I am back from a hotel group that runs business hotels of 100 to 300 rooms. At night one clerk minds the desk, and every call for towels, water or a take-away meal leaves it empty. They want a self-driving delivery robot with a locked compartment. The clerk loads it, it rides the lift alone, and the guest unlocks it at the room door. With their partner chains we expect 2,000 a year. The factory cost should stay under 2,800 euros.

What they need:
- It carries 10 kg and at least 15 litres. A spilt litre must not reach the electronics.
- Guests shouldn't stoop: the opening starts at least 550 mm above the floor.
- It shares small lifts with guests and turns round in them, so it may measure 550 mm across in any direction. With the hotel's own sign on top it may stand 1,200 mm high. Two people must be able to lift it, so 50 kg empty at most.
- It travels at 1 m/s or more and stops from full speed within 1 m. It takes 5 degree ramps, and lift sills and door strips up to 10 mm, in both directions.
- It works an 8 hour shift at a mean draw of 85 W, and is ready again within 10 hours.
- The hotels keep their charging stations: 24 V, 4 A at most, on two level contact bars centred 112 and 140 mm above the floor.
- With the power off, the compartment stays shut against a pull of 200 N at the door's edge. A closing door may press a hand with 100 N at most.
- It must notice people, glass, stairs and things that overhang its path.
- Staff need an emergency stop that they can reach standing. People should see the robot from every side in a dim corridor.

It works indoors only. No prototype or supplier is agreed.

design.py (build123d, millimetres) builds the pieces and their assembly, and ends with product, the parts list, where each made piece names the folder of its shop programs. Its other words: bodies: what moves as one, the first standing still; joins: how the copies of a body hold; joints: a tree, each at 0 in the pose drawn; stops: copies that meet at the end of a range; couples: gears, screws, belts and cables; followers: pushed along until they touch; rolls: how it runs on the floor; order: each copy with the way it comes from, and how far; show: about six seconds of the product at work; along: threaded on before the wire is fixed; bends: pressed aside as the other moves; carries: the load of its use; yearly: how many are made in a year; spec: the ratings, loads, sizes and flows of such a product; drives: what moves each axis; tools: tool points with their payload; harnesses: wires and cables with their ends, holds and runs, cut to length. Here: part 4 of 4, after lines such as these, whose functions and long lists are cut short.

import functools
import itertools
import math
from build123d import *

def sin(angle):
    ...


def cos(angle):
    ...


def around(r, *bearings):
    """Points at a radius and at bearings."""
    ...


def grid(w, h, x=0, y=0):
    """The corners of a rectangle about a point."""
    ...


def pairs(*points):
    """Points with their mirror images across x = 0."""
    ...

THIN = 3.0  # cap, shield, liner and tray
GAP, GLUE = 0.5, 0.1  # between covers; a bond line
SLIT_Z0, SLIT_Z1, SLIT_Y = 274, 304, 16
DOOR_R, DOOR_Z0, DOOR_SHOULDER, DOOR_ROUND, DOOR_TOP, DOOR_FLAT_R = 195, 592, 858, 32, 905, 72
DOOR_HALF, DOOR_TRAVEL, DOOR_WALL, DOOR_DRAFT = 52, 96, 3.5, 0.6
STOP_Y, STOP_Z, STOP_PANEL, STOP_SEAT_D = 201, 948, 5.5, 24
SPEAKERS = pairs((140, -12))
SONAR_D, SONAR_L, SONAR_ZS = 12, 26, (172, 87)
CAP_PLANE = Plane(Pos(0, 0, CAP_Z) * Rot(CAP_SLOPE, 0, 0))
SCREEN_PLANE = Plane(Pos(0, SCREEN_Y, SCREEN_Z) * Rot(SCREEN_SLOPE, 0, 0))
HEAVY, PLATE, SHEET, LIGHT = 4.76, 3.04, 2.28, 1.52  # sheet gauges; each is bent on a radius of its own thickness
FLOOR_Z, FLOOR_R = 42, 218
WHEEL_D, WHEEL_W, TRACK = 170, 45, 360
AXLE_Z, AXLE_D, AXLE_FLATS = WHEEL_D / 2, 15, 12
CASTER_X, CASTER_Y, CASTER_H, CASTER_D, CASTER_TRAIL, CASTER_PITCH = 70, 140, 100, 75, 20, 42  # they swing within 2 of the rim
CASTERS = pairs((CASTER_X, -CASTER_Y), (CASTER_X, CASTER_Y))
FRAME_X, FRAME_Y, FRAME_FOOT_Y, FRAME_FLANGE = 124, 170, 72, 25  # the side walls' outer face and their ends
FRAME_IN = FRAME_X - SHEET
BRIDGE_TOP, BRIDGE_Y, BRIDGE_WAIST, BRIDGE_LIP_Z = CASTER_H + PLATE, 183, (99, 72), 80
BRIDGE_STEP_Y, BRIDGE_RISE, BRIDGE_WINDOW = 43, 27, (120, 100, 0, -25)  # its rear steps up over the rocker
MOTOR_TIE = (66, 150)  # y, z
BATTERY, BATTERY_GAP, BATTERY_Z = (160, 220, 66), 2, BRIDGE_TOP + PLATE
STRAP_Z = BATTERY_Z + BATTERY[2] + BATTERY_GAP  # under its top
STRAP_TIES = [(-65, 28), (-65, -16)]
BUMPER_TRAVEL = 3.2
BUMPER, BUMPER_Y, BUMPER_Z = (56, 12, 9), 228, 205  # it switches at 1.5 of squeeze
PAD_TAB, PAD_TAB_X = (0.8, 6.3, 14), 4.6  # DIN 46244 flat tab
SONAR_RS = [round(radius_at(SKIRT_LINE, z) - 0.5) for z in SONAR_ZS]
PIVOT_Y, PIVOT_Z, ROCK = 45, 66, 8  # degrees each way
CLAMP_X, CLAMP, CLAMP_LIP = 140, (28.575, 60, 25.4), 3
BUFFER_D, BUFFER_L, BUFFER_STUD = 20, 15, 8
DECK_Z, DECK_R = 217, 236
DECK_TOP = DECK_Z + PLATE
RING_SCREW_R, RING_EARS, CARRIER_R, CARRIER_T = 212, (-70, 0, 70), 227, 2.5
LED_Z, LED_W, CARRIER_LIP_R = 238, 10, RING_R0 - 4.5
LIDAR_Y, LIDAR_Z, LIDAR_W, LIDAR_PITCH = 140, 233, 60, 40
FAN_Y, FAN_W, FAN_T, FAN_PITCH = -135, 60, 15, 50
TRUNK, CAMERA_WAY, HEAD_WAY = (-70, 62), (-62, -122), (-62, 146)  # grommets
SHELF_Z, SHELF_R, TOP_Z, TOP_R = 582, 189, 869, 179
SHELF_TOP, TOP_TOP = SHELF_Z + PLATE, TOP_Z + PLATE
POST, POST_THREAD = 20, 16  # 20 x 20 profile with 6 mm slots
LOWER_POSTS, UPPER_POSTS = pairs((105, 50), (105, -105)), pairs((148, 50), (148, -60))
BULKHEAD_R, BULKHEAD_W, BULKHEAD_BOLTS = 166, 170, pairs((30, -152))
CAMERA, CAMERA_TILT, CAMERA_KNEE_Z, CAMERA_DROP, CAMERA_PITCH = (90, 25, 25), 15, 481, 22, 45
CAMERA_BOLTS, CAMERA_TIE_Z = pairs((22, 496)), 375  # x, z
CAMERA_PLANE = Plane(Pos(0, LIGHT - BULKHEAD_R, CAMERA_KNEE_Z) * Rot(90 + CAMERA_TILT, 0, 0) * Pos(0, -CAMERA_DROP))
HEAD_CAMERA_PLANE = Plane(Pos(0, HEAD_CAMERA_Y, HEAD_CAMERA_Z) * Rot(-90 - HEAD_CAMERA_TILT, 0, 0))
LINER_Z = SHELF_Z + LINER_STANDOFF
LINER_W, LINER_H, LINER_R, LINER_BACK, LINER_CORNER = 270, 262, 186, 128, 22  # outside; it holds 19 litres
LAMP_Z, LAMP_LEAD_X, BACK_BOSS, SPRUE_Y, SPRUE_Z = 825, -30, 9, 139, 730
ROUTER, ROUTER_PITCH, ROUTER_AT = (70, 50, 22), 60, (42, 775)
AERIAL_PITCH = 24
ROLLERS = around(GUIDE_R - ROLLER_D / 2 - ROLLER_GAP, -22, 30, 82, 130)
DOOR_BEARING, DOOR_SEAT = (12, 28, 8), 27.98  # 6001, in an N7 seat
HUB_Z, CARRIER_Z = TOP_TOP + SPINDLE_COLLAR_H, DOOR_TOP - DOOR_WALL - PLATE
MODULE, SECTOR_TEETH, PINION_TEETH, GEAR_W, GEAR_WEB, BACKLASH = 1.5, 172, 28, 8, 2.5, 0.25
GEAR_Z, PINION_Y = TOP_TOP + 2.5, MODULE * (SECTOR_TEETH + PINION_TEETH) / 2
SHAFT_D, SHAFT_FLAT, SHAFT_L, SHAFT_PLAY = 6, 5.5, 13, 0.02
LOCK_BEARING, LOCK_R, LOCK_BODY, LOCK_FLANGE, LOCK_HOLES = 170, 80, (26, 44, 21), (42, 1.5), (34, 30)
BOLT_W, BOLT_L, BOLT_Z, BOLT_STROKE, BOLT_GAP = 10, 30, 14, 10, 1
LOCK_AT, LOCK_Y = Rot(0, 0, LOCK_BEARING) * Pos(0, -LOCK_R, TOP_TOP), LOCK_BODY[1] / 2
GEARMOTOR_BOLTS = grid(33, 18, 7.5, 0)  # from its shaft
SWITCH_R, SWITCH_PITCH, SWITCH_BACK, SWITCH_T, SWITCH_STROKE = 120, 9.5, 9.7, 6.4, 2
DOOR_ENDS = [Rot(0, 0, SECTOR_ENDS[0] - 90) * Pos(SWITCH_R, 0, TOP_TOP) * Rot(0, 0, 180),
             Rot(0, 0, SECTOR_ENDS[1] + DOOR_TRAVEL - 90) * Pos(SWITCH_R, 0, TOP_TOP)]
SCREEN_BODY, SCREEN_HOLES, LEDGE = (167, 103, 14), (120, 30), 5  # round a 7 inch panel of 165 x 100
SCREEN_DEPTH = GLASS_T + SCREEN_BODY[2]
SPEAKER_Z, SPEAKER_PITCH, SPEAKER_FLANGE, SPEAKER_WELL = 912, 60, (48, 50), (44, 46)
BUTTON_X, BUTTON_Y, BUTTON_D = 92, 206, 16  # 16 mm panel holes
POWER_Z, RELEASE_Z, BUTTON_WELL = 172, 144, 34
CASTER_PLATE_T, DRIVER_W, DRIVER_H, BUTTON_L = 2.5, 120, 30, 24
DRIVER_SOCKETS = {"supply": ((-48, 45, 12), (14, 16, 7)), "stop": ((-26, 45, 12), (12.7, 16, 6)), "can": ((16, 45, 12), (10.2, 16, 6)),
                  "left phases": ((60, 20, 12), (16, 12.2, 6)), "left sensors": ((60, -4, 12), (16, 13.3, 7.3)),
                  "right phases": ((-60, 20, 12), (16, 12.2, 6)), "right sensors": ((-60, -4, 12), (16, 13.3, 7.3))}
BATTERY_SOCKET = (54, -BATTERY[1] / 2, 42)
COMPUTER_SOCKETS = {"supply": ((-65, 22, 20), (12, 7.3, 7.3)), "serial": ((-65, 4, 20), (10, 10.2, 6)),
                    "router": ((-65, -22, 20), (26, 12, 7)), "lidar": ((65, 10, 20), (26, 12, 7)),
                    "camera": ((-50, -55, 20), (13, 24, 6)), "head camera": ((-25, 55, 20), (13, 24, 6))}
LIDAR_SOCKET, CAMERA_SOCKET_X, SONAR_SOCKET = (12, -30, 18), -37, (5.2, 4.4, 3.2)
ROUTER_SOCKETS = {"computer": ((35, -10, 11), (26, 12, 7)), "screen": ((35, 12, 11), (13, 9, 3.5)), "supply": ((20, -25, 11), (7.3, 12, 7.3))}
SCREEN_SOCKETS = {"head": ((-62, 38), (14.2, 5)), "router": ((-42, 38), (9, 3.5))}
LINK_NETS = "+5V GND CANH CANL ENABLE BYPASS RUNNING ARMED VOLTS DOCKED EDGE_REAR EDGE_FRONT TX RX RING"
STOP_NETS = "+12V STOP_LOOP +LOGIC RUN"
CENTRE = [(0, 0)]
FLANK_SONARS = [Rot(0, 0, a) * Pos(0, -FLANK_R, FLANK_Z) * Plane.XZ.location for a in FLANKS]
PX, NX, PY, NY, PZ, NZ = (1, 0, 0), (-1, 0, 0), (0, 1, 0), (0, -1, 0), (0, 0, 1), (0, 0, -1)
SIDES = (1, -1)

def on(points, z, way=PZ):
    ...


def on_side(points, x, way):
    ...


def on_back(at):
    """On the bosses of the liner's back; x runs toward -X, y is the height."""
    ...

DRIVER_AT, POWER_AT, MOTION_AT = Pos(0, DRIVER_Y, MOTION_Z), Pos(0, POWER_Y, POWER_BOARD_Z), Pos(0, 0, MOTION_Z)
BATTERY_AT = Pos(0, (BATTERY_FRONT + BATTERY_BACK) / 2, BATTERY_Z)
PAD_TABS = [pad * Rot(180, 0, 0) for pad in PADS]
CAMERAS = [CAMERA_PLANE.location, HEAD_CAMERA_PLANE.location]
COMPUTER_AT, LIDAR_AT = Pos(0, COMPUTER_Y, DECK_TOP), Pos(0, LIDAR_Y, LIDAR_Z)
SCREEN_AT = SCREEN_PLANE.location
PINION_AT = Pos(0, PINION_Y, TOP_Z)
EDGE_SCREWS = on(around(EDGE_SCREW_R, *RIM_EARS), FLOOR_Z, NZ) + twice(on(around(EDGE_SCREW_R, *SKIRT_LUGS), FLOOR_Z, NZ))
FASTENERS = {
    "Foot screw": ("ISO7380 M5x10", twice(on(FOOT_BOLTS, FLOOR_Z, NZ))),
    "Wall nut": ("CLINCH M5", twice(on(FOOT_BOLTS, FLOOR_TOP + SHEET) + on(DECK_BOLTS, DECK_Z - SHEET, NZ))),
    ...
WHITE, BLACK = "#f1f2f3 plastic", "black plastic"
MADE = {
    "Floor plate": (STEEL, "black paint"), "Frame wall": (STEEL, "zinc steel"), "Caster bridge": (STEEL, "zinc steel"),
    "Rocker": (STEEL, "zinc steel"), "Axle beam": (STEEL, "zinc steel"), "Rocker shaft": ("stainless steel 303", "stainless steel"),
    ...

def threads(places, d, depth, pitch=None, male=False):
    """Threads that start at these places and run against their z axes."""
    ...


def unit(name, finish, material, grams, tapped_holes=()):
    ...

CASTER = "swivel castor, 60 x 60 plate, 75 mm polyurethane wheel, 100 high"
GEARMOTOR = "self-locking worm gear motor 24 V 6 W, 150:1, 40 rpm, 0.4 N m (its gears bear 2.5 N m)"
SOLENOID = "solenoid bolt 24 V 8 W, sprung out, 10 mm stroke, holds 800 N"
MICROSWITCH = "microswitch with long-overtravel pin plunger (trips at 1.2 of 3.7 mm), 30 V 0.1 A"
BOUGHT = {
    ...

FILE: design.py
    "Rocker bush": unit("flanged polymer plain bush 5/8 x 3/4 x 3/8 inch", "dark grey plastic", "PA6", 1.7),
    "Rocker buffer": unit("rubber buffer 20 x 15 with stud M6 x 8", "black rubber", "rubber", 11, threads([Pos()], 6, BUFFER_STUD, male=True)),
    "Edge screw": unit("low-head stepped screw, shoulder 6 x 3.5, M4", "stainless steel", "stainless steel", 3.5, threads([Pos()], 4, 6, male=True)),
    "Pad tab": unit("screw-on flat tab 6.3 x 0.8, angled, tinned", "nickel", "brass", 1),
    "Clutch lining": unit("friction washer 10.2 x 26 x 1", "#5a4632 plastic", "phenolic laminate", 0.8),
    "Clutch spring": unit("disc spring DIN 2093 C 20, 20 x 10.2 x 0.5", "blackened steel", "spring steel", 0.9),
    "Clutch washer": unit("support washer DIN 988, 10 x 16 x 1.2", "steel", "spring steel", 1.2),
    "Clutch circlip": {**unit("circlip DIN 471, 10 x 1", "blackened steel", "spring steel", 0.4), "flexible": True},
    "Door lock": unit(SOLENOID, "zinc steel", "steel", 105), "Lock bolt": unit(SOLENOID, "steel", "steel", 20),
    "Caster plate": unit(CASTER, "zinc steel", "steel", 110), "Caster fork": unit(CASTER, "zinc steel", "steel", 140),
    "Caster wheel": unit(CASTER, "dark grey plastic", "PA6", 125),
    "Battery": unit("lithium-ion battery pack 24 V 35 Ah with protection board, thermistor and XT60 socket", "#27508f plastic", "ABS", 5200),
    "Servo driver": unit("dual hub servo driver 24 V, 2 x 15 A, CAN, logic supply, quick-stop input, self-powered winding brake with release input",
                         "dark grey paint", "aluminium", 430),
    "Computer": unit("navigation computer 12 V 18 W", "dark grey paint", "aluminium", 900),
    "Lidar": unit("2D lidar, laser class 1, 25 m, 270 degrees, 12 V 4 W", "#1b2740 plastic", "aluminium", 250,
                  threads(on(pairs((LIDAR_PITCH / 2, 0)), 0, NZ), 3, 7)),
    "Depth camera": unit("USB depth camera 5 V 2 W", "aluminium", "aluminium", 75, threads(on(pairs((CAMERA_PITCH / 2, 0)), 0, NZ), 3, 6)),
    "Fan": unit("fan 60 x 15, 12 V 1.2 W", BLACK, "PBT", 40),
    "LED strip": unit("addressable RGB LED strip 5 V 6 W, self-adhesive", WHITE, "silicone", 35),
    "Bumper edge": unit("pressure-sensitive switch edge with 8.2 kohm end resistor, self-adhesive", "black rubber", "rubber", 8),
    "Sonar": unit("ultrasonic range sensor 12 mm, 5 V", "#c9ccce plastic", "PBT", 8),
    "Flank sonar": unit("ultrasonic range sensor M16, flush head, 5 V", "#dfe1e3 plastic", "PBT", 12, threads([Pos(0, 0, -2)], BUTTON_D, SONAR_L - 2, 1, True)),
    "Stop button": unit("latching emergency stop switch 16 mm, two NC contacts, 24 V 3 A, 10 N to latch", "red plastic", "PA6", 22,
                        threads([Pos()], BUTTON_D, 12, 1, True)),
    "Power button": unit("latching push switch 16 mm, 24 V 5 A", "stainless steel", "stainless steel", 18, threads([Pos()], BUTTON_D, 12, 1, True)),
    "Release button": unit("latching push switch 16 mm, 24 V 5 A", "stainless steel", "stainless steel", 18, threads([Pos()], BUTTON_D, 12, 1, True)),
    "Button nut": unit("panel nut M16x1", "nickel", "brass", 3, threads([Pos(0, 0, 3)], BUTTON_D, 3, 1)),
    "Door motor": unit(GEARMOTOR, "zinc steel", "zinc", 160, threads(on(GEARMOTOR_BOLTS, 0), 3, 7)),
    "Door motor shaft": unit(GEARMOTOR, "steel", "steel", 6, threads(on(CENTRE, SHAFT_L), 3, 7)),
    "Door switch": unit(MICROSWITCH, BLACK, "PBT", 2), "Switch plunger": unit(MICROSWITCH, "red plastic", "PBT", 0.1),
    "Shoulder screw": unit("shoulder screw ISO 7379 6 x 12, M5", "blackened steel", "steel", 7, threads([Pos()], 5, 9.5, male=True)),
    "Touchscreen": unit("7 inch Android touch computer 5 V 7 W", "#b4b2d6 plastic", "ABS", 380,
                        threads(on(grid(*SCREEN_HOLES), -SCREEN_DEPTH, NZ), 3, 6)),
    "Speaker": unit("waterproof loudspeaker 40 mm with sealing flange, 8 ohm 2 W", BLACK, "steel", 22),
    "Router": unit("4G and WLAN router with lift radio, 5 V 3 W", "dark grey paint", "aluminium", 110,
                   threads(on_side(pairs((AERIAL_PITCH / 2, ROUTER[2] / 2)), -ROUTER[0] / 2, PX), 6.35, 6, 0.706, True)),
    "Aerial": unit("stub aerial with SMA plug", BLACK, "ABS", 5, threads(on(CENTRE, 0, NZ), 6.35, 6.5, 0.706)),
    "Lamp": unit("LED bar lamp 5 V 1 W, self-adhesive", WHITE, "PC", 12),
    "Grommet": unit("rubber grommet for a 28 mm hole", "black rubber", "rubber", 3),
    "Lifting strap": unit("sewn webbing hand loop, 36 wide, with two steel eyelets for M4, bears 1,000 N", BLACK, "PA6", 35),
}


# ================================================================ bodies, joins and order
def named(name, *numbers):
    return [f"{name}-{n}" for n in numbers]


def two(name, k):
    """The k-th pair of a piece's copies."""
    return named(name, 2 * k - 1, 2 * k)


def share(name, k=1, of=1):
    """The numbers of the k-th of so many equal shares of a fastener's copies."""
    count = len(FASTENERS[name][1]) // of
    return range((k - 1) * count + 1, k * count + 1)


def lot(name, k=1, of=1):
    return named(name, *share(name, k, of))


def put(what, way=None, travel=30):
    step = {"put": [what] if isinstance(what, str) else list(what)}
    return {**step, "from": tuple(way), "travel": travel} if way else step


def drive(name, k=1, of=1, travel=25):
    """Steps that fit a share of a fastener's copies, one for each way that they come from."""
    ways = {}
    for n in share(name, k, of):
        way = tuple(round(v, 4) + 0 for v in Plane(FASTENERS[name][1][n - 1]).z_dir)
        ways.setdefault(way, []).append(f"{name}-{n}")
    return [put(names, way, travel) for way, names in ways.items()]


def group(name, *steps):
    return {"group": name, "steps": list(steps)}


def joined(names, host, how):
    return [[name, host, how] for name in names]


def stator_parts(k):
    return [f"Motor {name}-{k}" for name in ("axle", "stator", "winding", "encoder")] + two("Wheel bearing inner", k)


def rotor_parts(k):
    return [f"Motor {name}-{k}" for name in ("rim", "magnets", "cover")] + [f"Tyre-{k}"] + two("Wheel bearing outer", k)


def motor_group(k, side):
    return group(f"{side} motor", put(stator_parts(k) + rotor_parts(k)), *drive("Motor cover screw", k, 2))  # it comes closed


def caster_steps(k):
    """The front or the rear pair."""
    return [*[put([f"Caster {name}-{n}" for name in ("plate", "fork", "wheel")], NZ) for n in (2 * k - 1, 2 * k)], *drive("Caster screw", k, 2, 110)]


def wall_steps(k, side, s):
    return [group(f"{side} wall", put(f"Frame wall-{k}"), *drive("Wall nut", k, 2)), put(f"@{side} wall", (s, 0, 0), 60), *drive("Bridge screw", k, 2)]


def contact_group(k, end, out, back):
    """A contact block with its pads and sonars."""
    return group(f"{end} block", put(f"Contact block-{k}"), put(two("Charging pad", k), out), *drive("Pad screw", k, 2),
                 put(two("Pad tab", k), back), *drive("Tab screw", k, 2), put(two("Sonar sleeve", k), out), put(two("Sonar", k), out))


CLUTCH = ["Clutch hub-1", "Clutch lining-1", "Door pinion-1", "Clutch spring-1", "Clutch washer-1", "Clutch circlip-1"]
ROBOT_SIDES = ((1, "left", 1), (2, "right", -1))
SCREEN_UP = tuple(SCREEN_PLANE.z_dir)
ORDER = [
    put("Floor plate-1"), put("Lower rim-1", NZ, 60), put(named("Edge screw", *range(1, len(EDGE_SCREWS) + 1)), NZ),
    put("Sill skid-1", NZ, 50), *drive("Skid screw"),
    group("weldment", put("Rocker-1"), put("Axle beam-1", NY)),
    group("rocker", put("@weldment"), put("Rocker bush-1", PX, 50), put("Rocker bush-2", NX, 50), put("Rocker shaft-1", PX, 290),
          put(two("Rocker buffer", 1), NZ), put(two("Rocker buffer", 2), PZ, 40), *caster_steps(2)),
    motor_group(1, "left"), motor_group(2, "right"),
    group("frame", put("Caster bridge-1"), *drive("Bridge nut"), *drive("Bridge standoff"), *caster_steps(1),
          *wall_steps(*ROBOT_SIDES[0]), put("@rocker", NX, 290), *wall_steps(*ROBOT_SIDES[1]), *drive("Pivot washer", travel=40), *drive("Pivot screw", travel=50),
          put("@left motor", PZ, 220), put("@right motor", PZ, 220), put(two("Axle clamp", 1), PZ, 150), *drive("Clamp screw")),
    put("@frame", PZ, 180), *drive("Foot screw"),
    put("Battery tray-1", PZ, 120), put("Power board-1", PZ, 120), *drive("Power board screw"),
    group("strap", put("Battery strap-1"), *drive("Strap standoff"), put("Battery cushion-2", NZ, 70),
          put(["Motion board-1", "Servo driver-1"], PZ), *drive("Strap board screw")),
    put("@strap", PZ, 120), *drive("Strap screw"), put("Battery-1", NY, 270),
    group("keep", put("Battery keep-1"), put("Battery cushion-1", PY)), put("@keep", NY, 60), *drive("Keep screw"),
    group("lidar", put("Lidar mount-1"), put("Lidar-1", PZ), *drive("Lidar screw")),
    group("deck", put("Deck-1"), *drive("Deck nut"), *drive("Fan nut"), put("Grommet-1", PZ), put(named("Deck spacer", 1, 2, 3, 4), PZ),
          *drive("Spacer screw", 1, 2), put(["Fan-1", "Computer-1"], PZ, 100), *drive("Fan screw"), *drive("Computer screw"),
          put("@lidar", PZ, 100), *drive("Mount screw"), put("Bumper edge-1", NY), put("Bumper edge-2", PY)),
    put("@deck", PZ), *drive("Deck screw"),
    put(two("Ring carrier", 1), PZ, 100), {**put("LED strip-1"), "in_place": "wound"}, put(two("Ring diffuser", 1), PZ, 100), *drive("Ring screw", travel=50),
    group("bulkhead", put("Bulkhead-1"), *drive("Bulkhead nut"), *drive("Camera bracket nut"), put("Camera bracket-1", PY), *drive("Camera bracket screw"),
          put("Depth camera-1", tuple(CAMERA_PLANE.z_dir)), *drive("Camera screw", 1, 2)),
    group("lower tower", put("Body floor-1"), *drive("Body floor nut"), put(named("Grommet", 2, 3), PZ), put(named("Lower post", 1, 2, 3, 4), PZ),
          *drive("Post screw", 1, 4), put("Lidar tray-1", NZ), *drive("Tray screw"), put("@bulkhead", NY, 80), *drive("Bulkhead screw", 1, 2)),
    put("@lower tower", PZ, 60), *drive("Spacer screw", 2, 2), put(two("Seam bar", 1), PZ), *drive("Bar foot screw"),
    group("shelf", put("Shelf-1"), *drive("Liner standoff"), put("Grommet-4", PZ), put(named("Door roller", 1, 2, 3, 4), PZ),
          put(named("Shoulder screw", 1, 2, 3, 4), PZ), *drive("Roller nut"), put(named("Upper post", 1, 2, 3, 4), PZ), *drive("Post screw", 3, 4)),
    put("@shelf", PZ, 340), *drive("Post screw", 2, 4), *drive("Bulkhead screw", 2, 2), *drive("Bar tie screw"),
    group("liner", put("Liner-1"), put("Lamp-1", NY, 330), put(["Head board-1", "Router-1"], PY), *drive("Head board screw"), *drive("Router screw"),
          put(two("Aerial", 1), PX)),
    put("@liner", PZ, 290), *drive("Liner screw"),
    group("drip tray", put("Drip tray-1"), put("Liner mat-1", PZ)), {"put": ["@drip tray"], "path": [[0, 0, 35], [0, -330, 0]]},
    group("door hub", put("Door hub-1"), *[put([f"Door bearing inner-{n}", f"Door bearing outer-{n}"], NZ) for n in (2, 1)]),
    group("head camera", put("Head camera bracket-1"), put("Depth camera-2", tuple(HEAD_CAMERA_PLANE.z_dir)), *drive("Camera screw", 2, 2)),
    group("door drive", put("Top plate-1"), *drive("Top plate nut"), put("Grommet-5", PZ),
          put("Door spindle-1", PZ), *drive("Spindle washer", 1, 2), *drive("Spindle screw", 1, 2),
          put("@door hub", PZ), *drive("Spindle washer", 2, 2), *drive("Spindle screw", 2, 2),
          put(["Door motor-1", "Door motor shaft-1"], NZ), *drive("Door motor screw"), *[put(name, PZ) for name in CLUTCH], *drive("Pinion screw"),
          put(two("Door stop", 1), PZ), put(two("Shoulder screw", 3), PZ), *drive("Stop nut"),
          *[put([f"Door switch-{n}", f"Switch plunger-{n}"], PZ) for n in (1, 2)], *drive("Switch screw"),
          put(["Door lock-1", "Lock bolt-1"], PZ), *drive("Lock screw"), put("Fascia-1", PZ, 40), *drive("Fascia screw")),
    put("@door drive", PZ, 60), *drive("Post screw", 4, 4),
    group("carrier", put("Door carrier-1"), *drive("Carrier nut"), put("Door sector-1", NZ), *drive("Sector screw"),
          put("Lock strike-1", NZ), *drive("Strike screw")), put("@carrier", PZ, 40),
    group("door", put("Door leaf-1"), put("Door guide-1", NZ)), {"put": ["@door"], "path": [[0, 0, 1.8], [0, -260, 0]]},
    *drive("Hub screw"), *drive("Roof screw"),
    put("@head camera", PZ, 70), *drive("Head bracket screw"),
    group("cap", put("Cap-1"), put("Screen gasket-1", SCREEN_UP), put("Touchscreen-1", SCREEN_UP), put("Screen bracket-1", NZ, 240),
          *drive("Screen screw"), put("Head window-1", PY), put("Stop button-1", PY), {"put": ["Button nut-1"], "path": [[0, -22, 0], [0, 0, -220]]},
          put(two("Speaker", 1), NZ, 180), *drive("Speaker screw")),
    put("@cap", PZ, 190), *drive("Cap screw"),
    group("shield", put("Shield-1"), put("Sensor window-1", NY)), put("@shield", NY, 100), *drive("Shield screw"),
    put("Front shell-1", NY, 260), *drive("Long shell screw", 1, 2), *drive("Shell screw", 1, 2),
    put("Rear shell-1", PY, 260), *drive("Long shell screw", 2, 2), *drive("Shell screw", 2, 2),
    put("Side strip-1", PX, 40), put("Side strip-2", NX, 40),
    put(two("Lifting spacer", 1), PX), put(two("Lifting spacer", 2), NX), put("Lifting strap-1", PX), put("Lifting strap-2", NX), *drive("Lifting screw"),
    contact_group(1, "front", NY, PY), contact_group(2, "rear", PY, NY),
    group("rear skirt", put("Rear skirt-1"), put(["Power button-1", "Release button-1"], PY, 70), put(named("Button nut", 2, 3), NY),
          put("@rear block", NY, 260), *drive("Block screw", 2, 2), put(two("Skirt tie", 1), NY, 40), *drive("Skirt screw", 2, 2)),
    group("front skirt", put("Front skirt-1"), put("@front block", PY, 260), *drive("Block screw", 1, 2),
          *[step for n, place in enumerate(FLANK_SONARS, 1)
            for step in (put(f"Flank sonar-{n}", tuple(Plane(place).z_dir), 40), put(f"Button nut-{3 + n}", tuple(-Plane(place).z_dir)))]),
    put("@rear skirt", PY, 280), put("@front skirt", NY, 260), *drive("Skirt screw", 1, 2),
    put("Cloud foot-1", SCREEN_UP), put("Cloud sign-1", SCREEN_UP),
]

BODIES = {"chassis": ["Floor plate-1"],
          "door": ["Door leaf-1", "Door guide-1", "Door hub-1", "Door carrier-1", "Door sector-1", *two("Door bearing outer", 1),
                   *lot("Hub screw"), *lot("Roof screw"), *lot("Carrier nut"), *lot("Sector screw"), "Lock strike-1", *lot("Strike screw")],
          "door pinion": [*CLUTCH, "Door motor shaft-1", "Pinion screw-1"],
          "bolt": ["Lock bolt-1"],
          "axle": ["Rocker-1", "Axle beam-1", *two("Axle clamp", 1), *two("Rocker bush", 1), *named("Rocker buffer", 1, 2, 3, 4), *lot("Clamp screw"),
                   *two("Caster plate", 2), *lot("Caster screw", 2, 2), *stator_parts(1), *stator_parts(2)],
          "bumper": ["Front skirt-1", "Rear skirt-1", *two("Skirt tie", 1), *two("Contact block", 1), "Power button-1", "Release button-1",
                     *two("Flank sonar", 1), *named("Button nut", 2, 3, 4, 5), *lot("Skirt screw"), *lot("Block screw"), *lot("Pad screw"), *lot("Tab screw"),
                     *[f"{name}-{n}" for name in ("Charging pad", "Pad tab", "Sonar sleeve", "Sonar") for n in (1, 2, 3, 4)]]}
JOINTS = [{"name": "door", "type": "hinge", "on": "chassis", "moves": "door", "at": (0, 0, HUB_Z + DOOR_BEARING[2]), "axis": PZ, "range": (0, DOOR_TRAVEL),
           "after": {"lock": BOLT_STROKE}},
          {"name": "lock", "type": "slide", "on": "chassis", "moves": "bolt", "at": tuple((LOCK_AT * Pos(0, BOLT_STROKE, BOLT_Z)).position),
           "axis": tuple(Plane(LOCK_AT).y_dir), "range": (0, BOLT_STROKE)},
          {"name": "door pinion", "type": "hinge", "on": "chassis", "moves": "door pinion", "at": (0, PINION_Y, TOP_Z), "axis": PZ,
           "holds_by": ["Door motor-1", "Door motor shaft-1"]},
          {"name": "suspension", "type": "hinge", "on": "chassis", "moves": "axle", "at": (0, PIVOT_Y, PIVOT_Z), "axis": PX, "range": (-ROCK, ROCK),
           "holds_by": "load"},
          {"name": "bumper", "type": "slide", "on": "chassis", "moves": "bumper", "at": (0, 0, FLOOR_Z), "axis": PY,
           "range": (-BUMPER_TRAVEL, BUMPER_TRAVEL)}]
JOINS = [
    # Clinch nuts and standoffs are pressed until the sheet flows into their groove
    *joined(lot("Strap standoff"), "Battery strap-1", "press"), *joined(lot("Carrier nut"), "Door carrier-1", "press"),
    *joined(lot("Deck nut") + lot("Fan nut"), "Deck-1", "press"), *joined(lot("Body floor nut"), "Body floor-1", "press"),
    *joined(lot("Bulkhead nut") + lot("Camera bracket nut"), "Bulkhead-1", "press"), *joined(lot("Liner standoff"), "Shelf-1", "press"),
    *joined(lot("Bridge nut") + lot("Bridge standoff"), "Caster bridge-1", "press"), *joined(lot("Top plate nut"), "Top plate-1", "press"),
    *joined(two("Door bearing outer", 1), "Door hub-1", "press"), ["Drip tray-1", "Liner-1", "rests"], ["Liner mat-1", "Drip tray-1", "rests"],
    ["Axle beam-1", "Rocker-1", "weld"],  # MIG, a 4 mm fillet round each fork
    *joined(two("Rocker bush", 1), "Rocker-1", "press"),
    ["Door guide-1", "Door leaf-1", "glue"], ["Sensor window-1", "Shield-1", "glue"], ["Head window-1", "Cap-1", "glue"],
    ["Cloud sign-1", "Cloud foot-1", "glue"],
    # These are held by adhesive tape, and peel off for service
    ["Battery cushion-1", "Battery keep-1", "glue"], ["Battery cushion-2", "Battery strap-1", "glue"],
    *joined(two("Bumper edge", 1), "Deck-1", "glue"), *joined(two("Ring carrier", 1), "LED strip-1", "glue"),
    ["Lamp-1", "Liner-1", "glue"], ["Screen gasket-1", "Cap-1", "glue"], ["Cloud foot-1", "Cap-1", "glue"],
    *joined(two("Side strip", 1), "Front shell-1", "glue"), *joined(two("Side strip", 1), "Rear shell-1", "glue"),
]
STOPS = [{"joint": "door", "at": angle, "between": ["Door sector-1", f"Door stop-{n}"]} for n, angle in ((1, 0), (2, DOOR_TRAVEL))]
STOPS += [{"joint": "suspension", "at": s * ROCK, "between": [f"Rocker buffer-{n}", plate]} for s, n, plate in ((1, 1, "Floor plate-1"), (-1, 3, "Caster bridge-1"))]
STOPS += [{"joint": "bumper", "at": s * BUMPER_TRAVEL, "between": [f"{name} skirt-1", "Deck-1"]} for s, name in ((1, "Front"), (-1, "Rear"))]
for k, side, s in ROBOT_SIDES:
    BODIES[f"{side} wheel"] = rotor_parts(k) + lot("Motor cover screw", k, 2)
    JOINTS.append({"name": f"{side} wheel", "type": "hinge", "on": "axle", "moves": f"{side} wheel", "at": (s * TRACK / 2, 0, AXLE_Z), "axis": PX})
    JOINS += [*joined(lot("Wall nut", k, 2), f"Frame wall-{k}", "press"), *joined(two("Sonar sleeve", k), f"Contact block-{k}", "press")]
for n, ((x, y), roller) in enumerate(zip(CASTERS, ROLLERS), 1):
    BODIES |= {f"caster {n}": [f"Caster fork-{n}"], f"caster wheel {n}": [f"Caster wheel-{n}"], f"roller {n}": [f"Door roller-{n}"]}
    JOINTS += [{"name": f"caster {n}", "type": "hinge", "on": "chassis" if y < 0 else "axle", "moves": f"caster {n}", "at": (x, y, CASTER_H - 10), "axis": PZ},
               {"name": f"caster wheel {n}", "type": "hinge", "on": f"caster {n}", "moves": f"caster wheel {n}", "at": (x, y - CASTER_TRAIL, CASTER_D / 2), "axis": PX},
               {"name": f"roller {n}", "type": "hinge", "on": "chassis", "moves": f"roller {n}", "at": (*roller, DOOR_Z0), "axis": PZ}]
    JOINS.append([f"Sonar-{n}", f"Sonar sleeve-{n}", "press"])
PLUNGERS = ((1, "shut plunger", (-SWITCH_STROKE, 0)), (2, "open plunger", (0, SWITCH_STROKE)))
for n, name, stroke in PLUNGERS:
    BODIES[name] = [f"Switch plunger-{n}"]
    JOINTS.append({"name": name, "type": "slide", "on": "chassis", "moves": name, "at": tuple((DOOR_ENDS[n - 1] * Pos(0, 3, 4)).position),
                   "axis": tuple(Plane(DOOR_ENDS[n - 1]).y_dir), "range": stroke})


# ================================================================ wiring
# Rails:  24 V, 15 A   battery, by the Battery lead and a 20 A fuse; the pads charge it through diodes, a 6.3 A fuse and a step-up charger
#         +DRIVE, 24 V, 12.5 A (25 A peak)   through two 30 A, 30 V DC relays in series, precharged by 22 ohm; by the Drive supply to the driver
#         +DOOR, 24 V, 0.25 A (0.5 A at the driver's limit)   from +DRIVE through a 1 A fuse, by the Trunk to the door's driver
#         +ON, 24 V, 2.7 A   through a 4 A time-lag fuse, a switch that opens for charging after the shift, and the power button;
#                            by the Trunk to the head board
#         +LOGIC, 24 V, 0.15 A   from +ON through a 1 A fuse; by the Drive supply to the driver's logic, and as RUN through the stop button
#         12 V, 2.1 A  power board: computer, lidar and fan by the Deck harness; the relays' coils through the stop button
#         5 V, 1.4 A   power board: light ring by the Deck harness; motion board and sonars by the Link
#         5 V, 2.3 A   head board: screen, router, lamp and amplifier
# Mean load: 45 W of electronics, 53 W with the converters' loss, and 32 W for driver and motors. 85% of the pack's 840 Wh lasts 8.4 h.
# Hub motors, their Hall sensors and encoders: servo driver, by the Left and Right motor leads. They hold electrically, and have no friction brake.
#   Stopped or without power, the driver shorts their windings, up to 3 N m each: the robot only creeps on a ramp, and can be pushed slowly.
#   The release button, a dry contact by the Buttons lead and the Drive supply, lifts the short for pushing, and needs no supply;
#   the driver won't run until it is unlatched.
# Door motor: the head board's DRV8871, by the Door motor lead. End switches and lock (a MOSFET on +ON, 0.5 A fuse): by the Door switches lead.
# Stop button: by the Stop lead and the Trunk. One contact opens both relays, and so cuts wheels and door; the other opens RUN, at which
#   the driver brakes on its ramp, on the motors' own energy. The motion board reads the loop and +DRIVE, and tries each relay alone at every start.
# Switch edges: each on its own analogue input of the motion board: 2.1 V at rest, 0 V pressed, 3.3 V with a lead open, which also stops the robot.
# CAN: from the head board by the Trunk, the Link and the Driver bus to the servo driver; head board and motion board end it in 120 ohm each.
# Sonars: motion board. Lidar and depth cameras: computer, by Ethernet and USB.
def plug(board, ref, **more):
    return {"board": f"{board} board-1", "ref": ref, **more}


def end(piece, by, at, out, row=PX, place=Pos(), **more):
    """An end on a piece; at, out and row count from the place."""
    frame = Plane(place)
    out, row = (tuple(frame.from_local_coords(way) - frame.origin) for way in (out, row))
    return {"on": piece, "by": by, "at": tuple(frame.from_local_coords(at)), "out": out, "row": row, **more}


def driver_end(name, by, out=PY, row=PX):
    return end("Servo driver-1", by, DRIVER_SOCKETS[name][0], out, row, DRIVER_AT)


def camera_end(n):
    return end(f"Depth camera-{n}", "USB-C", (CAMERA_SOCKET_X, 0, 0), NZ, PY, CAMERAS[n - 1])


def computer_end(name, by, out, row=PY):
    return end("Computer-1", by, COMPUTER_SOCKETS[name][0], out, row, COMPUTER_AT)


def router_end(name, by, out, row):
    return end("Router-1", by, ROUTER_SOCKETS[name][0], out, row, on_back(ROUTER_AT))


def screen_end(name, by):
    return end("Touchscreen-1", by, (*SCREEN_SOCKETS[name][0], -SCREEN_DEPTH), NZ, PX, SCREEN_AT)


def tie(piece, at, along):
    return {"tie": piece, "at": at, "along": along}


def tape(piece, at, along):
    return {"by": "tape", "on": piece, "at": tuple(at), "along": tuple(along)}


def fork(at, along):
    return {"at": at, "along": along}


def wires(a, b, size, *cores, first=1):
    """Wires from end a to end b, pin after pin; a core is (net, colour, amps), or None for a free pin."""
    return [[core[0], f"{a}.{first + k}", f"{b}.{k + 1}", f"{size} {core[1]}", core[2]] for k, core in enumerate(cores) if core]


def supply(net, amps, gap=False):
    return [(net, "red", amps), *[None] * gap, ("GND", "black", amps)]


def signals(*nets):
    return [(net, colour, 0.01) for net, colour in zip(nets, itertools.cycle(("yellow", "green", "blue", "white", "orange", "violet", "grey", "brown")))]


def harness(name, after, ends, holds, runs, *groups):
    return {"name": name, "after": after, "ends": ends, "holds": holds, "runs": runs, "wires": sum(groups, [])}


def patch(name, after, kind, a, b, holds, run, amps=0.05):
    """A ready-made cable."""
    return {"name": name, "after": after, "ends": {"a": a, "b": b}, "holds": holds, "runs": [run],
            "cables": [{"kind": kind, "d": 3.8, "from": "a", "to": "b", "amps": amps}]}


def covered(cover, *via):
    return {"via": via, "cover": cover}


def motor_leads(k, side, s):
    nets = ("U", "V", "W", "+5V", "GND", "HALL_U", "HALL_V", "HALL_W", "ENC_A", "ENC_B", "HEAT")
    spots = around(1.4, 0, 120, 240) + around(3.3, *range(0, 360, 45))
    mouth = s * (CLAMP_X - CLAMP[0] / 2)
    return harness(f"{side.capitalize()} motor", "@strap",
                   {"motor": end(f"Motor axle-{k}", "lead", (mouth, 0, AXLE_Z), (-s, 0, 0), PY,
                                 pins={str(n): (mouth, y, AXLE_Z + z) for n, (y, z) in enumerate(spots, 1)}),
                    "phases": driver_end(f"{side} phases", "MR30", (s, 0, 0), PY), "sensors": driver_end(f"{side} sensors", "Micro-Fit 2x4", (s, 0, 0), PY)},
                   {"wall": tie(f"Frame wall-{k}", (s * (FRAME_IN - 4.5), -MOTOR_TIE[0], MOTOR_TIE[1]), PZ)},
                   [covered("braid", "motor", 135, (s * 100, -14, 86), (s * 109, -52, 98), "wall"),
                    ["wall", 103, (s * 108, -95, 190), "phases"], ["wall", 128, (s * 112, -100, 198), "sensors"]],
                   wires("motor", "phases", "AWG18 silicone", *[(net, colour, 6.3) for net, colour in zip(nets, ("yellow", "green", "blue"))]),
                   wires("motor", "sensors", "AWG26 flex", *supply("+5V", 0.05), *signals(*nets[5:]), first=4))


def on_wall_end(side, s):
    """Tied to the bar that ends a frame wall."""
    return tie(f"Frame wall-{SIDES.index(side) + 1}", (side * (FRAME_IN - 2.5), s * (FRAME_Y - 10), MOTOR_TIE[1] + (s > 0) * 15), PZ)


def sonar_leads(k, name, ref, s, side, run):
    """The loops beyond the last hold let the skirt be drawn off far enough to unplug them."""
    ends = {which: end(f"Sonar-{2 * k - 1 + n}", "JST GH 3", (0, s * (SONAR_RS[n] - SONAR_L), SONAR_ZS[n]), (0, -s, 0), keyed=f"label {which}")
            for n, which in enumerate(("upper", "lower"))}
    return harness(name, "@strap", {"board": plug("Motion", ref), **ends}, {"side": side, "last": on_wall_end(s, s)},
                   [covered("tape", "board", *run, "last"), ["last", SKIRT_SLACK, (s * 105, s * 185, 200), (s * 55, s * 205, 195), (s * 25, s * 192, 185), "upper"],
                    ["last", SKIRT_SLACK + 40, (s * 100, s * 182, 190), (s * 52, s * 205, 160), (s * 30, s * 198, 110), "lower"]],
                   *[wires("board", which, "AWG26 flex", ("+5V", "red", 0.03), (f"ECHO{2 * k - 1 + n}", "yellow", 0.01), ("GND", "black", 0.03), first=3 * n + 1)
                     for n, which in enumerate(ends)])


def flank_lead(k, side, s):
    """Leaves the frame by a wall's window, well ahead of the tyre."""
    sonar = end(f"Flank sonar-{k}", "JST GH 3", (0, 0, -SONAR_L), NZ, PX, FLANK_SONARS[k - 1])
    return harness(f"{side.capitalize()} flank sonar", "@strap", {"board": plug("Motion", f"J{3 * k}"), "sonar": sonar},
                   {"side": on_strap(s, -70, 165, 1.5), "wall": tie(f"Frame wall-{k}", (s * (FRAME_X + 1.6), 10 - FRAME_Y, 180), PZ)},
                   [covered("twisted", "board", 110, (s * 66, -28, 208), (s * 86, -45, 180), "side", 130, (s * FRAME_X, -132, 150), "wall",
                            130, (s * 140, -140, 205), (s * 142, -120, 170), "sonar")],
                   wires("board", "sonar", "AWG26 flex", ("+5V", "red", 0.03), (f"ECHO{4 + k}", "yellow", 0.01), ("GND", "black", 0.03)))


def pad_leads(k, name, ref, s, holds, run):
    tabs = {pole: end(f"Pad tab-{n}", "flag 6.3", (PAD_TAB_X, 0, PAD_TAB[2]), PX, PY, PAD_TABS[n - 1])
            for n, pole in enumerate(("plus", "minus"), 2 * k - 1)}
    return harness(name, "@strap", {"board": plug("Power", ref), **tabs}, holds | {"last": on_wall_end(-s, s)},
                   [covered("twisted", "board", *run, "last"), ["last", SKIRT_SLACK, (-s * 118, s * 185, 195), (-s * 100, s * 205, 135), "plus"],
                    ["last", SKIRT_SLACK, (-s * 118, s * 182, 182), (-s * 100, s * 205, 115), "minus"]],
                   [[f"PAD_{name.split()[0].upper()}", "board.1", "plus.1", "AWG20 silicone red", 4], ["GND", "board.2", "minus.1", "AWG20 silicone black", 4]])


def on_strap(s, y, z, lift=2.2):
    """On a side of the battery's tunnel."""
    return tape("Battery strap-1", (s * (BATTERY[0] / 2 + GAP + LIGHT + lift), y, z), NY)


def under_deck(x, y):
    return tape("Deck-1", (x, y, DECK_Z - 1.5), PY)

def on_liner(x, z, lift=1.5):
    return tape("Liner-1", (x, LINER_BACK + lift, z), PZ)


def on_top_plate(r, bearing, way=1):
    return tape("Top plate-1", (*around(r, bearing)[0], TOP_TOP + 1.5), (way * cos(bearing), way * sin(bearing), 0))


def under_cap(bearing):
    """In the valley of the cap."""
    place = CAP_PLANE.location * Rot(0, 0, bearing) * Pos(0, -148, -11.7)
    return tape("Cap-1", place.position, Plane(place).x_dir)


STRAP_TOP, SKIRT_SLACK = STRAP_Z + LIGHT, 210
BUTTON_ENDS = {name.lower(): end(f"{name} button-1", "spade 2.8", (BUTTON_X, BUTTON_Y - BUTTON_L, z), NY, pitch=7)
               for name, z in (("Power", POWER_Z), ("Release", RELEASE_Z))}
STOP_END = end("Stop button-1", "spade 2.8", (0, STOP_Y - BUTTON_L, STOP_Z), NY,
               pins={str(n): (x, STOP_Y - BUTTON_L, z) for n, (x, z) in enumerate(grid(7, 7, 0, STOP_Z), 1)})
STOP_CORES = list(zip(STOP_NETS.split(), ("violet", "white", "brown", "grey"), (0.16, 0.16, 0.01, 0.01)))
SWITCH_ENDS = {name: end(f"Door switch-{n}", "solder", (0, SWITCH_BACK + 3, SWITCH_T / 2), PY, PX, place, pitch=8)
               for n, (name, place) in enumerate(zip(("shut", "open"), DOOR_ENDS), 1)}
SPEAKER_ENDS = {name: end(f"Speaker-{n}", "solder", (x, y + 10, SPEAKER_Z - 7), PY, pitch=4)
                for n, (name, (x, y)) in enumerate(zip(("right", "left"), SPEAKERS), 1)}
HARNESSES = [
    harness("Battery lead", "@strap", {"board": plug("Power", "J1"), "pack": end("Battery-1", "XT60", BATTERY_SOCKET, NY, PZ, BATTERY_AT, after="@rear skirt")},
            {"rear": on_strap(1, -10, 148, 5.5), "front": on_strap(1, -140, 148, 5.5)},
            [covered("braid", "board", 120, (82, 58, 182), "rear", 131, "front", 118, (88, -195, 148), (68, -214, 148), "pack")],
            wires("board", "pack", "AWG12 silicone", *supply("+BAT", 15)[::-1])),
    harness("Drive supply", "@strap",
            {"board": plug("Power", "J2"), "logic": plug("Power", "J12"), "driver": driver_end("supply", "XT60"), "stop": driver_end("stop", "JST XH 4")},
            {name: tie("Battery strap-1", (*at, STRAP_TOP + 4.5), NY) for name, at in zip(("rear", "front"), STRAP_TIES)},
            [["board", 66, (-54, 60, 182), "rear", 45, "front", 65, "driver"], ["logic", 75, (-66, 60, 176), "rear"], ["front", 95, (-52, -52, 201), "stop"]],
            wires("board", "driver", "AWG12 silicone", *supply("+DRIVE", 12.5)[::-1]),
            wires("logic", "stop", "AWG24", *supply("+LOGIC", 0.15), *signals("RUN", "RELEASE"))),
    *[leads(*side) for leads in (motor_leads, flank_lead) for side in ROBOT_SIDES],
    harness("Link", "@strap", {"power": plug("Power", "J10"), "motion": plug("Motion", "J1")}, {},
            [covered("braid", "power", 135, (10, 100, 185), (0, 62, 209), "motion")],
            wires("power", "motion", "AWG26", *supply("+5V", 0.2), *signals(*LINK_NETS.split()[2:]))),
    harness("Driver bus", "@strap", {"board": plug("Motion", "J2"), "driver": driver_end("can", "JST XH 3")}, {},
            [covered("twisted", "board", 70, (16, -48, 205), "driver")], wires("board", "driver", "AWG26", *signals("CANH", "CANL", "GND"))),
    sonar_leads(1, "Front sonars", "J4", -1, on_strap(-1, -80, 150), (150, (-40, -34, 207), (-90, -40, 185), "side", 113, (-108, -138, 126))),
    sonar_leads(2, "Rear sonars", "J5", 1, tie("Frame wall-1", (FRAME_IN - 2.5, *MOTOR_TIE), NZ),
                (148, (60, 40, 207), (108, 60, 190), "side", 125, (106, 112, 137))),
    pad_leads(1, "Front pads", "J3", -1, {"side": on_strap(1, -10, 122), "front": on_strap(1, -80, 122)},
              (130, (94, 65, 160), "side", 71, "front", 113, (108, -140, 120))),
    pad_leads(2, "Rear pads", "J4", 1, {"bridge": tape("Caster bridge-1", (-20, 176, BRIDGE_TOP + BRIDGE_RISE + 2.2), NX)},
              (82, (22, 174, 160), "bridge", 128, (-100, 176, 139))),
    harness("Buttons", "@strap", {"board": plug("Power", "J5"), **BUTTON_ENDS}, {},
            [covered("twisted", "board", SKIRT_SLACK, (45, 142, 203), (62, 107, 185), "power"),
             covered("twisted", "board", SKIRT_SLACK, (52, 142, 198), (68, 110, 178), (98, 127, 154), "release")],
            wires("board", "power", "AWG20 silicone", ("+FUSED", "red", 2.7), ("+ON", "orange", 2.7)),
            wires("board", "release", "AWG22 silicone", ("RELEASE", "blue", 0.01), ("GND", "black", 0.01), first=3)),
    harness("Bumper", "Bumper edge-2",
            {"board": plug("Power", "J6", after="@deck"),
             **{name: end(f"Bumper edge-{k}", "lead", (BUMPER[0] / 2, s * (BUMPER_Y + 2.5), BUMPER_Z), PX, PZ) for k, name, s in ((1, "front", -1), (2, "rear", 1))}},
            {f"deck {n}": under_deck(88, y) for n, y in enumerate((-170, -60, 50, 150), 1)},
            [["front", 100, (62, -218, 207), "deck 1", 111, "deck 2", 111, "deck 3", 101, "deck 4"], ["deck 4", 135, (62, 218, 207), "rear"],
             ["deck 4", 145, (60, 185, 203), (16, 168, 185), "board"]],
            *[wires("board", name, "AWG26", *signals(f"EDGE_{name.upper()}", "GND"), first=n) for n, name in ((1, "front"), (3, "rear"))]),
    harness("Deck", "LED strip-1",  # its five plugs stand at the power board's open corner
            {**{ref: plug("Power", ref) for ref in ("J7", "J8", "J9", "J13", "J14")},
             "supply": computer_end("supply", "Micro-Fit 2x2", NX), "serial": computer_end("serial", "JST XH 3", NX),
             "lidar": end("Lidar-1", "lead", (-LIDAR_SOCKET[0], *LIDAR_SOCKET[1:]), NY, PX, LIDAR_AT),
             "fan": end("Fan-1", "lead", (-FAN_W / 2, FAN_Y, DECK_TOP + 4), NX, PY), "ring": end("LED strip-1", "lead", (-CARRIER_R, 0, LED_Z), PX, PZ)},
            {"low": fork((-60, 138, 180), (-0.1, -0.8, 0.5)), "over": fork((-75, 56, 236), (-0.3, -0.2, 0.9)),
             "side": tape("Deck-1", (-112, 30, DECK_TOP + 3.5), NY), "front": tape("Deck-1", (-112, -90, DECK_TOP + 1.5), NY),
             "edge": tape("Deck-1", (-185, 0, DECK_TOP + 1.8), NX)},
            [["J7", 40, "low"], ["J8", 42, "low"], ["J9", 40, "low"], ["J13", 45, "low"], ["J14", 50, "low"],
             covered("braid", "low", 120, (-73, 84, 192), (-73, 59, DECK_Z), "over"), ["over", 100, (-50, 70, 258), "lidar"],
             ["over", 70, (-98, 56, 246), "side"], ["side", 60, "supply"],
             ["side", 75, "serial"], ["side", 125, "front", 110, "fan"], ["side", 90, "edge", 45, "ring"]],
            wires("J7", "supply", "AWG20", *supply("+12V", 1.5, True)), wires("J8", "lidar", "AWG24", *supply("+12V", 0.35, True)),
            wires("J9", "fan", "AWG24", *supply("+12V", 0.1)), wires("J13", "serial", "AWG26", *signals("TX>RX", "RX>TX", "GND")),
            wires("J14", "ring", "AWG24", ("+5V", "red", 1.2), ("RING", "green", 0.01), ("GND", "black", 1.2))),
    patch("Lidar net", "LED strip-1", "Cat6 slim patch cable", end("Lidar-1", "RJ45", LIDAR_SOCKET, NY, PX, LIDAR_AT), computer_end("lidar", "RJ45", PX),
          {"deck": tape("Deck-1", (85, 55, DECK_TOP + 2.2), (0.9, -0.4, 0))}, ["a", 100, "deck", 105, (118, 15, 232), "b"]),
    patch("Camera lead", "@lower tower", "USB cable", computer_end("camera", "USB-A", NY, PX), camera_end(1),
          {"bulkhead": tie("Bulkhead-1", (CAMERA_WAY[0], LIGHT + 2.2 - BULKHEAD_R, CAMERA_TIE_Z), PZ)},
          ["a", 165, (*CAMERA_WAY, SLIT_Z1), "bulkhead", 140, (-56, -132, 420), (-43, -112, 452), "b"], 0.4),
    harness("Trunk", "@liner", {"power": plug("Power", "J11"), "head": plug("Head", "J1")},
            {name: tie("Lower post-1", (LOWER_POSTS[0][0] + POST / 2 + 3.4, LOWER_POSTS[0][1] + 5, z), PZ) for name, z in (("low", 370), ("high", 500))}
            | {"liner": on_liner(-60, 624, 3.4)},
            [covered("braid", "power", 305, (-30, 139, 186), (-55, 88, 194), (-64, 67, DECK_Z), (-65, 64, SLIT_Z1), "low", 135, "high",
                     185, (-57, 143, SHELF_Z), "liner", 85, (-56, 160, 655), "head")],
            wires("power", "head", "AWG22", *supply("+ON", 1.2), *signals("CANH", "CANL"), ("+DOOR", "orange", 0.5), *STOP_CORES)),
    patch("Head camera lead", "@head camera", "USB cable", computer_end("head camera", "USB-A", PY, PX), camera_end(2),
          {"post": tie("Lower post-1", (LOWER_POSTS[0][0] - 5, LOWER_POSTS[0][1] + POST / 2 + 2.2, 460), PZ),
           "low": on_liner(-94, 680, 2.2), "high": on_liner(-94, 790, 2.2)},
          ["a", 275, (-45, 88, 250), (-70, 69, SLIT_Z1), "post", 285, (-64, 152, SHELF_Z), "low", 111, "high",
           225, (-66, 152, TOP_Z), (-66, 130, 925), "b"], 0.4),
    patch("Router net", "@liner", "Cat6 slim patch cable", computer_end("router", "RJ45", NX), router_end("computer", "RJ45", PX, PY),
          {"post": tie("Lower post-1", (LOWER_POSTS[0][0] + 5, LOWER_POSTS[0][1] + POST / 2 + 2.2, 425), PZ), "liner": on_liner(-72, 690, 2.2)},
          ["a", 285, (-115, -20, 258), (-92, 40, 275), (-75, 61, SLIT_Z1), "post", 305, (-67, 145, SHELF_Z), "liner", 120, (-55, 144, 755), "b"]),
    harness("Router supply", "Router screw-1", {"board": plug("Head", "J6"), "router": router_end("supply", "Micro-Fit 2x2", NY, PX)}, {},
            [["board", 55, (38, 162, 718), "router"]], wires("board", "router", "AWG24", *supply("+5V", 0.6, True))),
    harness("Lamp lead", "Router screw-1", {"board": plug("Head", "J4"), "lamp": end("Lamp-1", "lead", (LAMP_LEAD_X, LINER_BACK - THIN, LAMP_Z), PY)},
            {"liner": on_liner(-16, 775)}, [["board", 80, (-10, 154, 725), "liner", 65, (-27, 138, 815), "lamp"]],
            wires("board", "lamp", "AWG26", ("+5V", "red", 0.2), ("LAMP", "black", 0.2))),
    harness("Door motor lead", "@door drive",
            {"board": plug("Head", "J2"), "motor": end("Door motor-1", "solder", (62, 0, -13), PX, PZ, PINION_AT, pitch=12)},
            {"low": on_liner(-26, 765), "high": tape("Liner-1", (40, LINER_BACK + 1.5, 835), PX)},
            [covered("twisted", "board", 75, (-23, 156, 725), "low", 120, (-10, 136, 820), "high", 70, (78, 138, 845), "motor")],
            wires("board", "motor", "AWG24", ("MOTOR_A", "red", 0.25), ("MOTOR_B", "blue", 0.25))),
    harness("Door switches", "Lock screw-1",
            {"board": plug("Head", "J3", after="@door drive"), **SWITCH_ENDS, "lock": end("Door lock-1", "lead", (LOCK_BODY[0] / 2, LOCK_Y, 6), PX, PY, LOCK_AT)},
            {"liner": on_liner(-82, 800, 2.1) | {"after": "@door drive"}, "rear": on_top_plate(143, 225), "side": on_top_plate(141, 255),
             "fork": on_top_plate(141, 285), "right": on_top_plate(74, 345), "left": on_top_plate(74, 15),
             "hub rear": on_top_plate(56, 235, -1), "hub side": on_top_plate(56, 285, -1)},
            [["board", 120, (-48, 158, 725), "liner", 140, (-68, 143, TOP_Z), (-80, 128, 884), "rear", 77, "side", 76, "fork"],
             ["fork", 55, (-122, -58, 877), "open"], ["fork", 140, (-112, -68, 875), "right", 40, "left", 115, "shut"],
             ["fork", 140, (-112, -64, 880), (-62, -52, 876), "hub side", 52, "hub rear", 60, "lock"]],
            wires("board", "shut", "AWG26", *signals("SHUT", "GND")), wires("board", "open", "AWG26", *signals("OPEN", "GND"), first=3),
            wires("board", "lock", "AWG26", ("+LOCK", "red", 0.33), ("UNLOCK", "black", 0.33), first=6)),
    harness("Screen lead", "Speaker screw-1", {"screen": screen_end("head", "JST PH 6"), "board": plug("Head", "J5", after="@cap")}, {},
            [covered("braid", "screen", 290, (-63, 151, TOP_Z), (-45, 168, 790), (-5, 170, 725), "board")],
            wires("screen", "board", "AWG24", *[core for core in supply("+5V", 0.7) for _ in range(2)], *signals("LINE_L", "LINE_R"))),
    harness("Stop lead", "Speaker screw-1", {"button": STOP_END, "board": plug("Head", "J8", after="@cap")}, {},
            [covered("braid", "button", 350, (-20, 135, 942), (-58, 150, 925), (-57, 151, TOP_Z), (-62, 168, 790), (-45, 176, 715), "board")],
            wires("button", "board", "AWG22", *STOP_CORES)),
    # Its loop pulls up through the grommet, so that it is plugged with the cap lifted clear.
    patch("Screen net", "@door", "USB cable", router_end("screen", "USB-C", PX, PY), screen_end("router", "USB-C"), {},
          ["a", 370, (-52, 150, 775), (-72, 165, 720), (-100, 160, 700), (-118, 150, 740), (-95, 150, 810), (-58, 140, TOP_Z), "b"]),
    harness("Speakers", "Speaker screw-1", {"board": plug("Head", "J7", after="@cap"), **SPEAKER_ENDS},
            {"left side": under_cap(115), "screen": tape("Touchscreen-1", (SCREEN_AT * Pos(0, -36, -SCREEN_DEPTH - 1.4)).position, NX), "right side": under_cap(245)},
            [["left", 80, "left side", 148, "screen", 148, "right side"], ["right", 80, "right side"],
             covered("tape", "right side", 380, (-90, 125, 930), (-67, 149, TOP_Z), (-50, 178, 790), (15, 176, 728), "board")],
            wires("board", "left", "AWG26", ("LEFT_P", "red", 0.3), ("LEFT_N", "black", 0.3)),
            wires("board", "right", "AWG26", ("RIGHT_P", "white", 0.3), ("RIGHT_N", "black", 0.3), first=3)),
]

product = {
    "name": "Hotel delivery robot",
    "yearly": 2000,
    "pieces": {**{name: {"folder": name.lower().replace(" ", "_"), "material": material, "finish": finish} for name, (material, finish) in MADE.items()},
               **BOUGHT, **{name: {"bought": standard} for name, (standard, _) in FASTENERS.items()},
               **dict.fromkeys(("Spindle washer", "Pivot washer"), unit("thick washer DIN 7349, 6.4 x 17 x 3", "zinc steel", "steel", 4.6))},
    "bodies": BODIES,
    "joins": JOINS,
    "joints": JOINTS,
    "stops": STOPS,
    "couples": [{"follows": "door pinion", "drive": "door", "ratio": -SECTOR_TEETH / PINION_TEETH, "between": ["Door pinion-1", "Door sector-1"]}],
    "followers": [{"joint": name, "between": [f"Switch plunger-{n}", "Door sector-1"], "toward": -1} for n, name, _ in PLUNGERS],
    "bends": [["Bumper edge-1", "Front skirt-1"], ["Bumper edge-2", "Rear skirt-1"]],
    "rolls": {"along": PY, "wheels": [[f"{side} wheel", f"Tyre-{k}"] for k, side, _ in ROBOT_SIDES]
              + [[f"caster wheel {n}", f"Caster wheel-{n}"] for n in (1, 2, 3, 4)]},
    # The servo driver ramps the wheels at 1.2 m/s2 at most, which keeps the casters down; more torque is for sills.
    "drives": [*[{"joint": f"{side} wheel", "by": [f"Motor stator-{k}", f"Motor magnets-{k}"], "rated": 6, "peak": 12, "speed": 810}
                 for k, side, _ in ROBOT_SIDES],
               {"joint": "lock", "by": ["Door lock-1", "Lock bolt-1"], "rated": 3, "peak": 5, "speed": 100},
               {"joint": "door", "by": ["Door motor-1", "Door motor shaft-1"], "rated": 2, "peak": 4, "speed": 39}],
    "tools": [{"on": "Liner-1", "at": (0, -20, LINER_Z + THIN), "payload_kg": 10}],
    "carries": [{"on": ["Liner mat-1"], "newtons": 100}],
    "harnesses": HARNESSES,
    "order": ORDER,
    "show": [{"move": {"roll": 450}, "seconds": 1.5}, {"move": {"lock": BOLT_STROKE}, "seconds": 0.2}, {"move": {"door": DOOR_TRAVEL}, "seconds": 2.5},
             {"light": True, "seconds": 0.5}, {"move": {"door": 0}, "seconds": 2.5}, {"move": {"lock": 0}, "seconds": 0.2},
             {"move": {"roll": 0}, "seconds": 1.5}],
    "spec": {"size": [490, 490, None], "volts": 24, "watts": 85, "run_hours": 8,
             "grams": 42000},
}
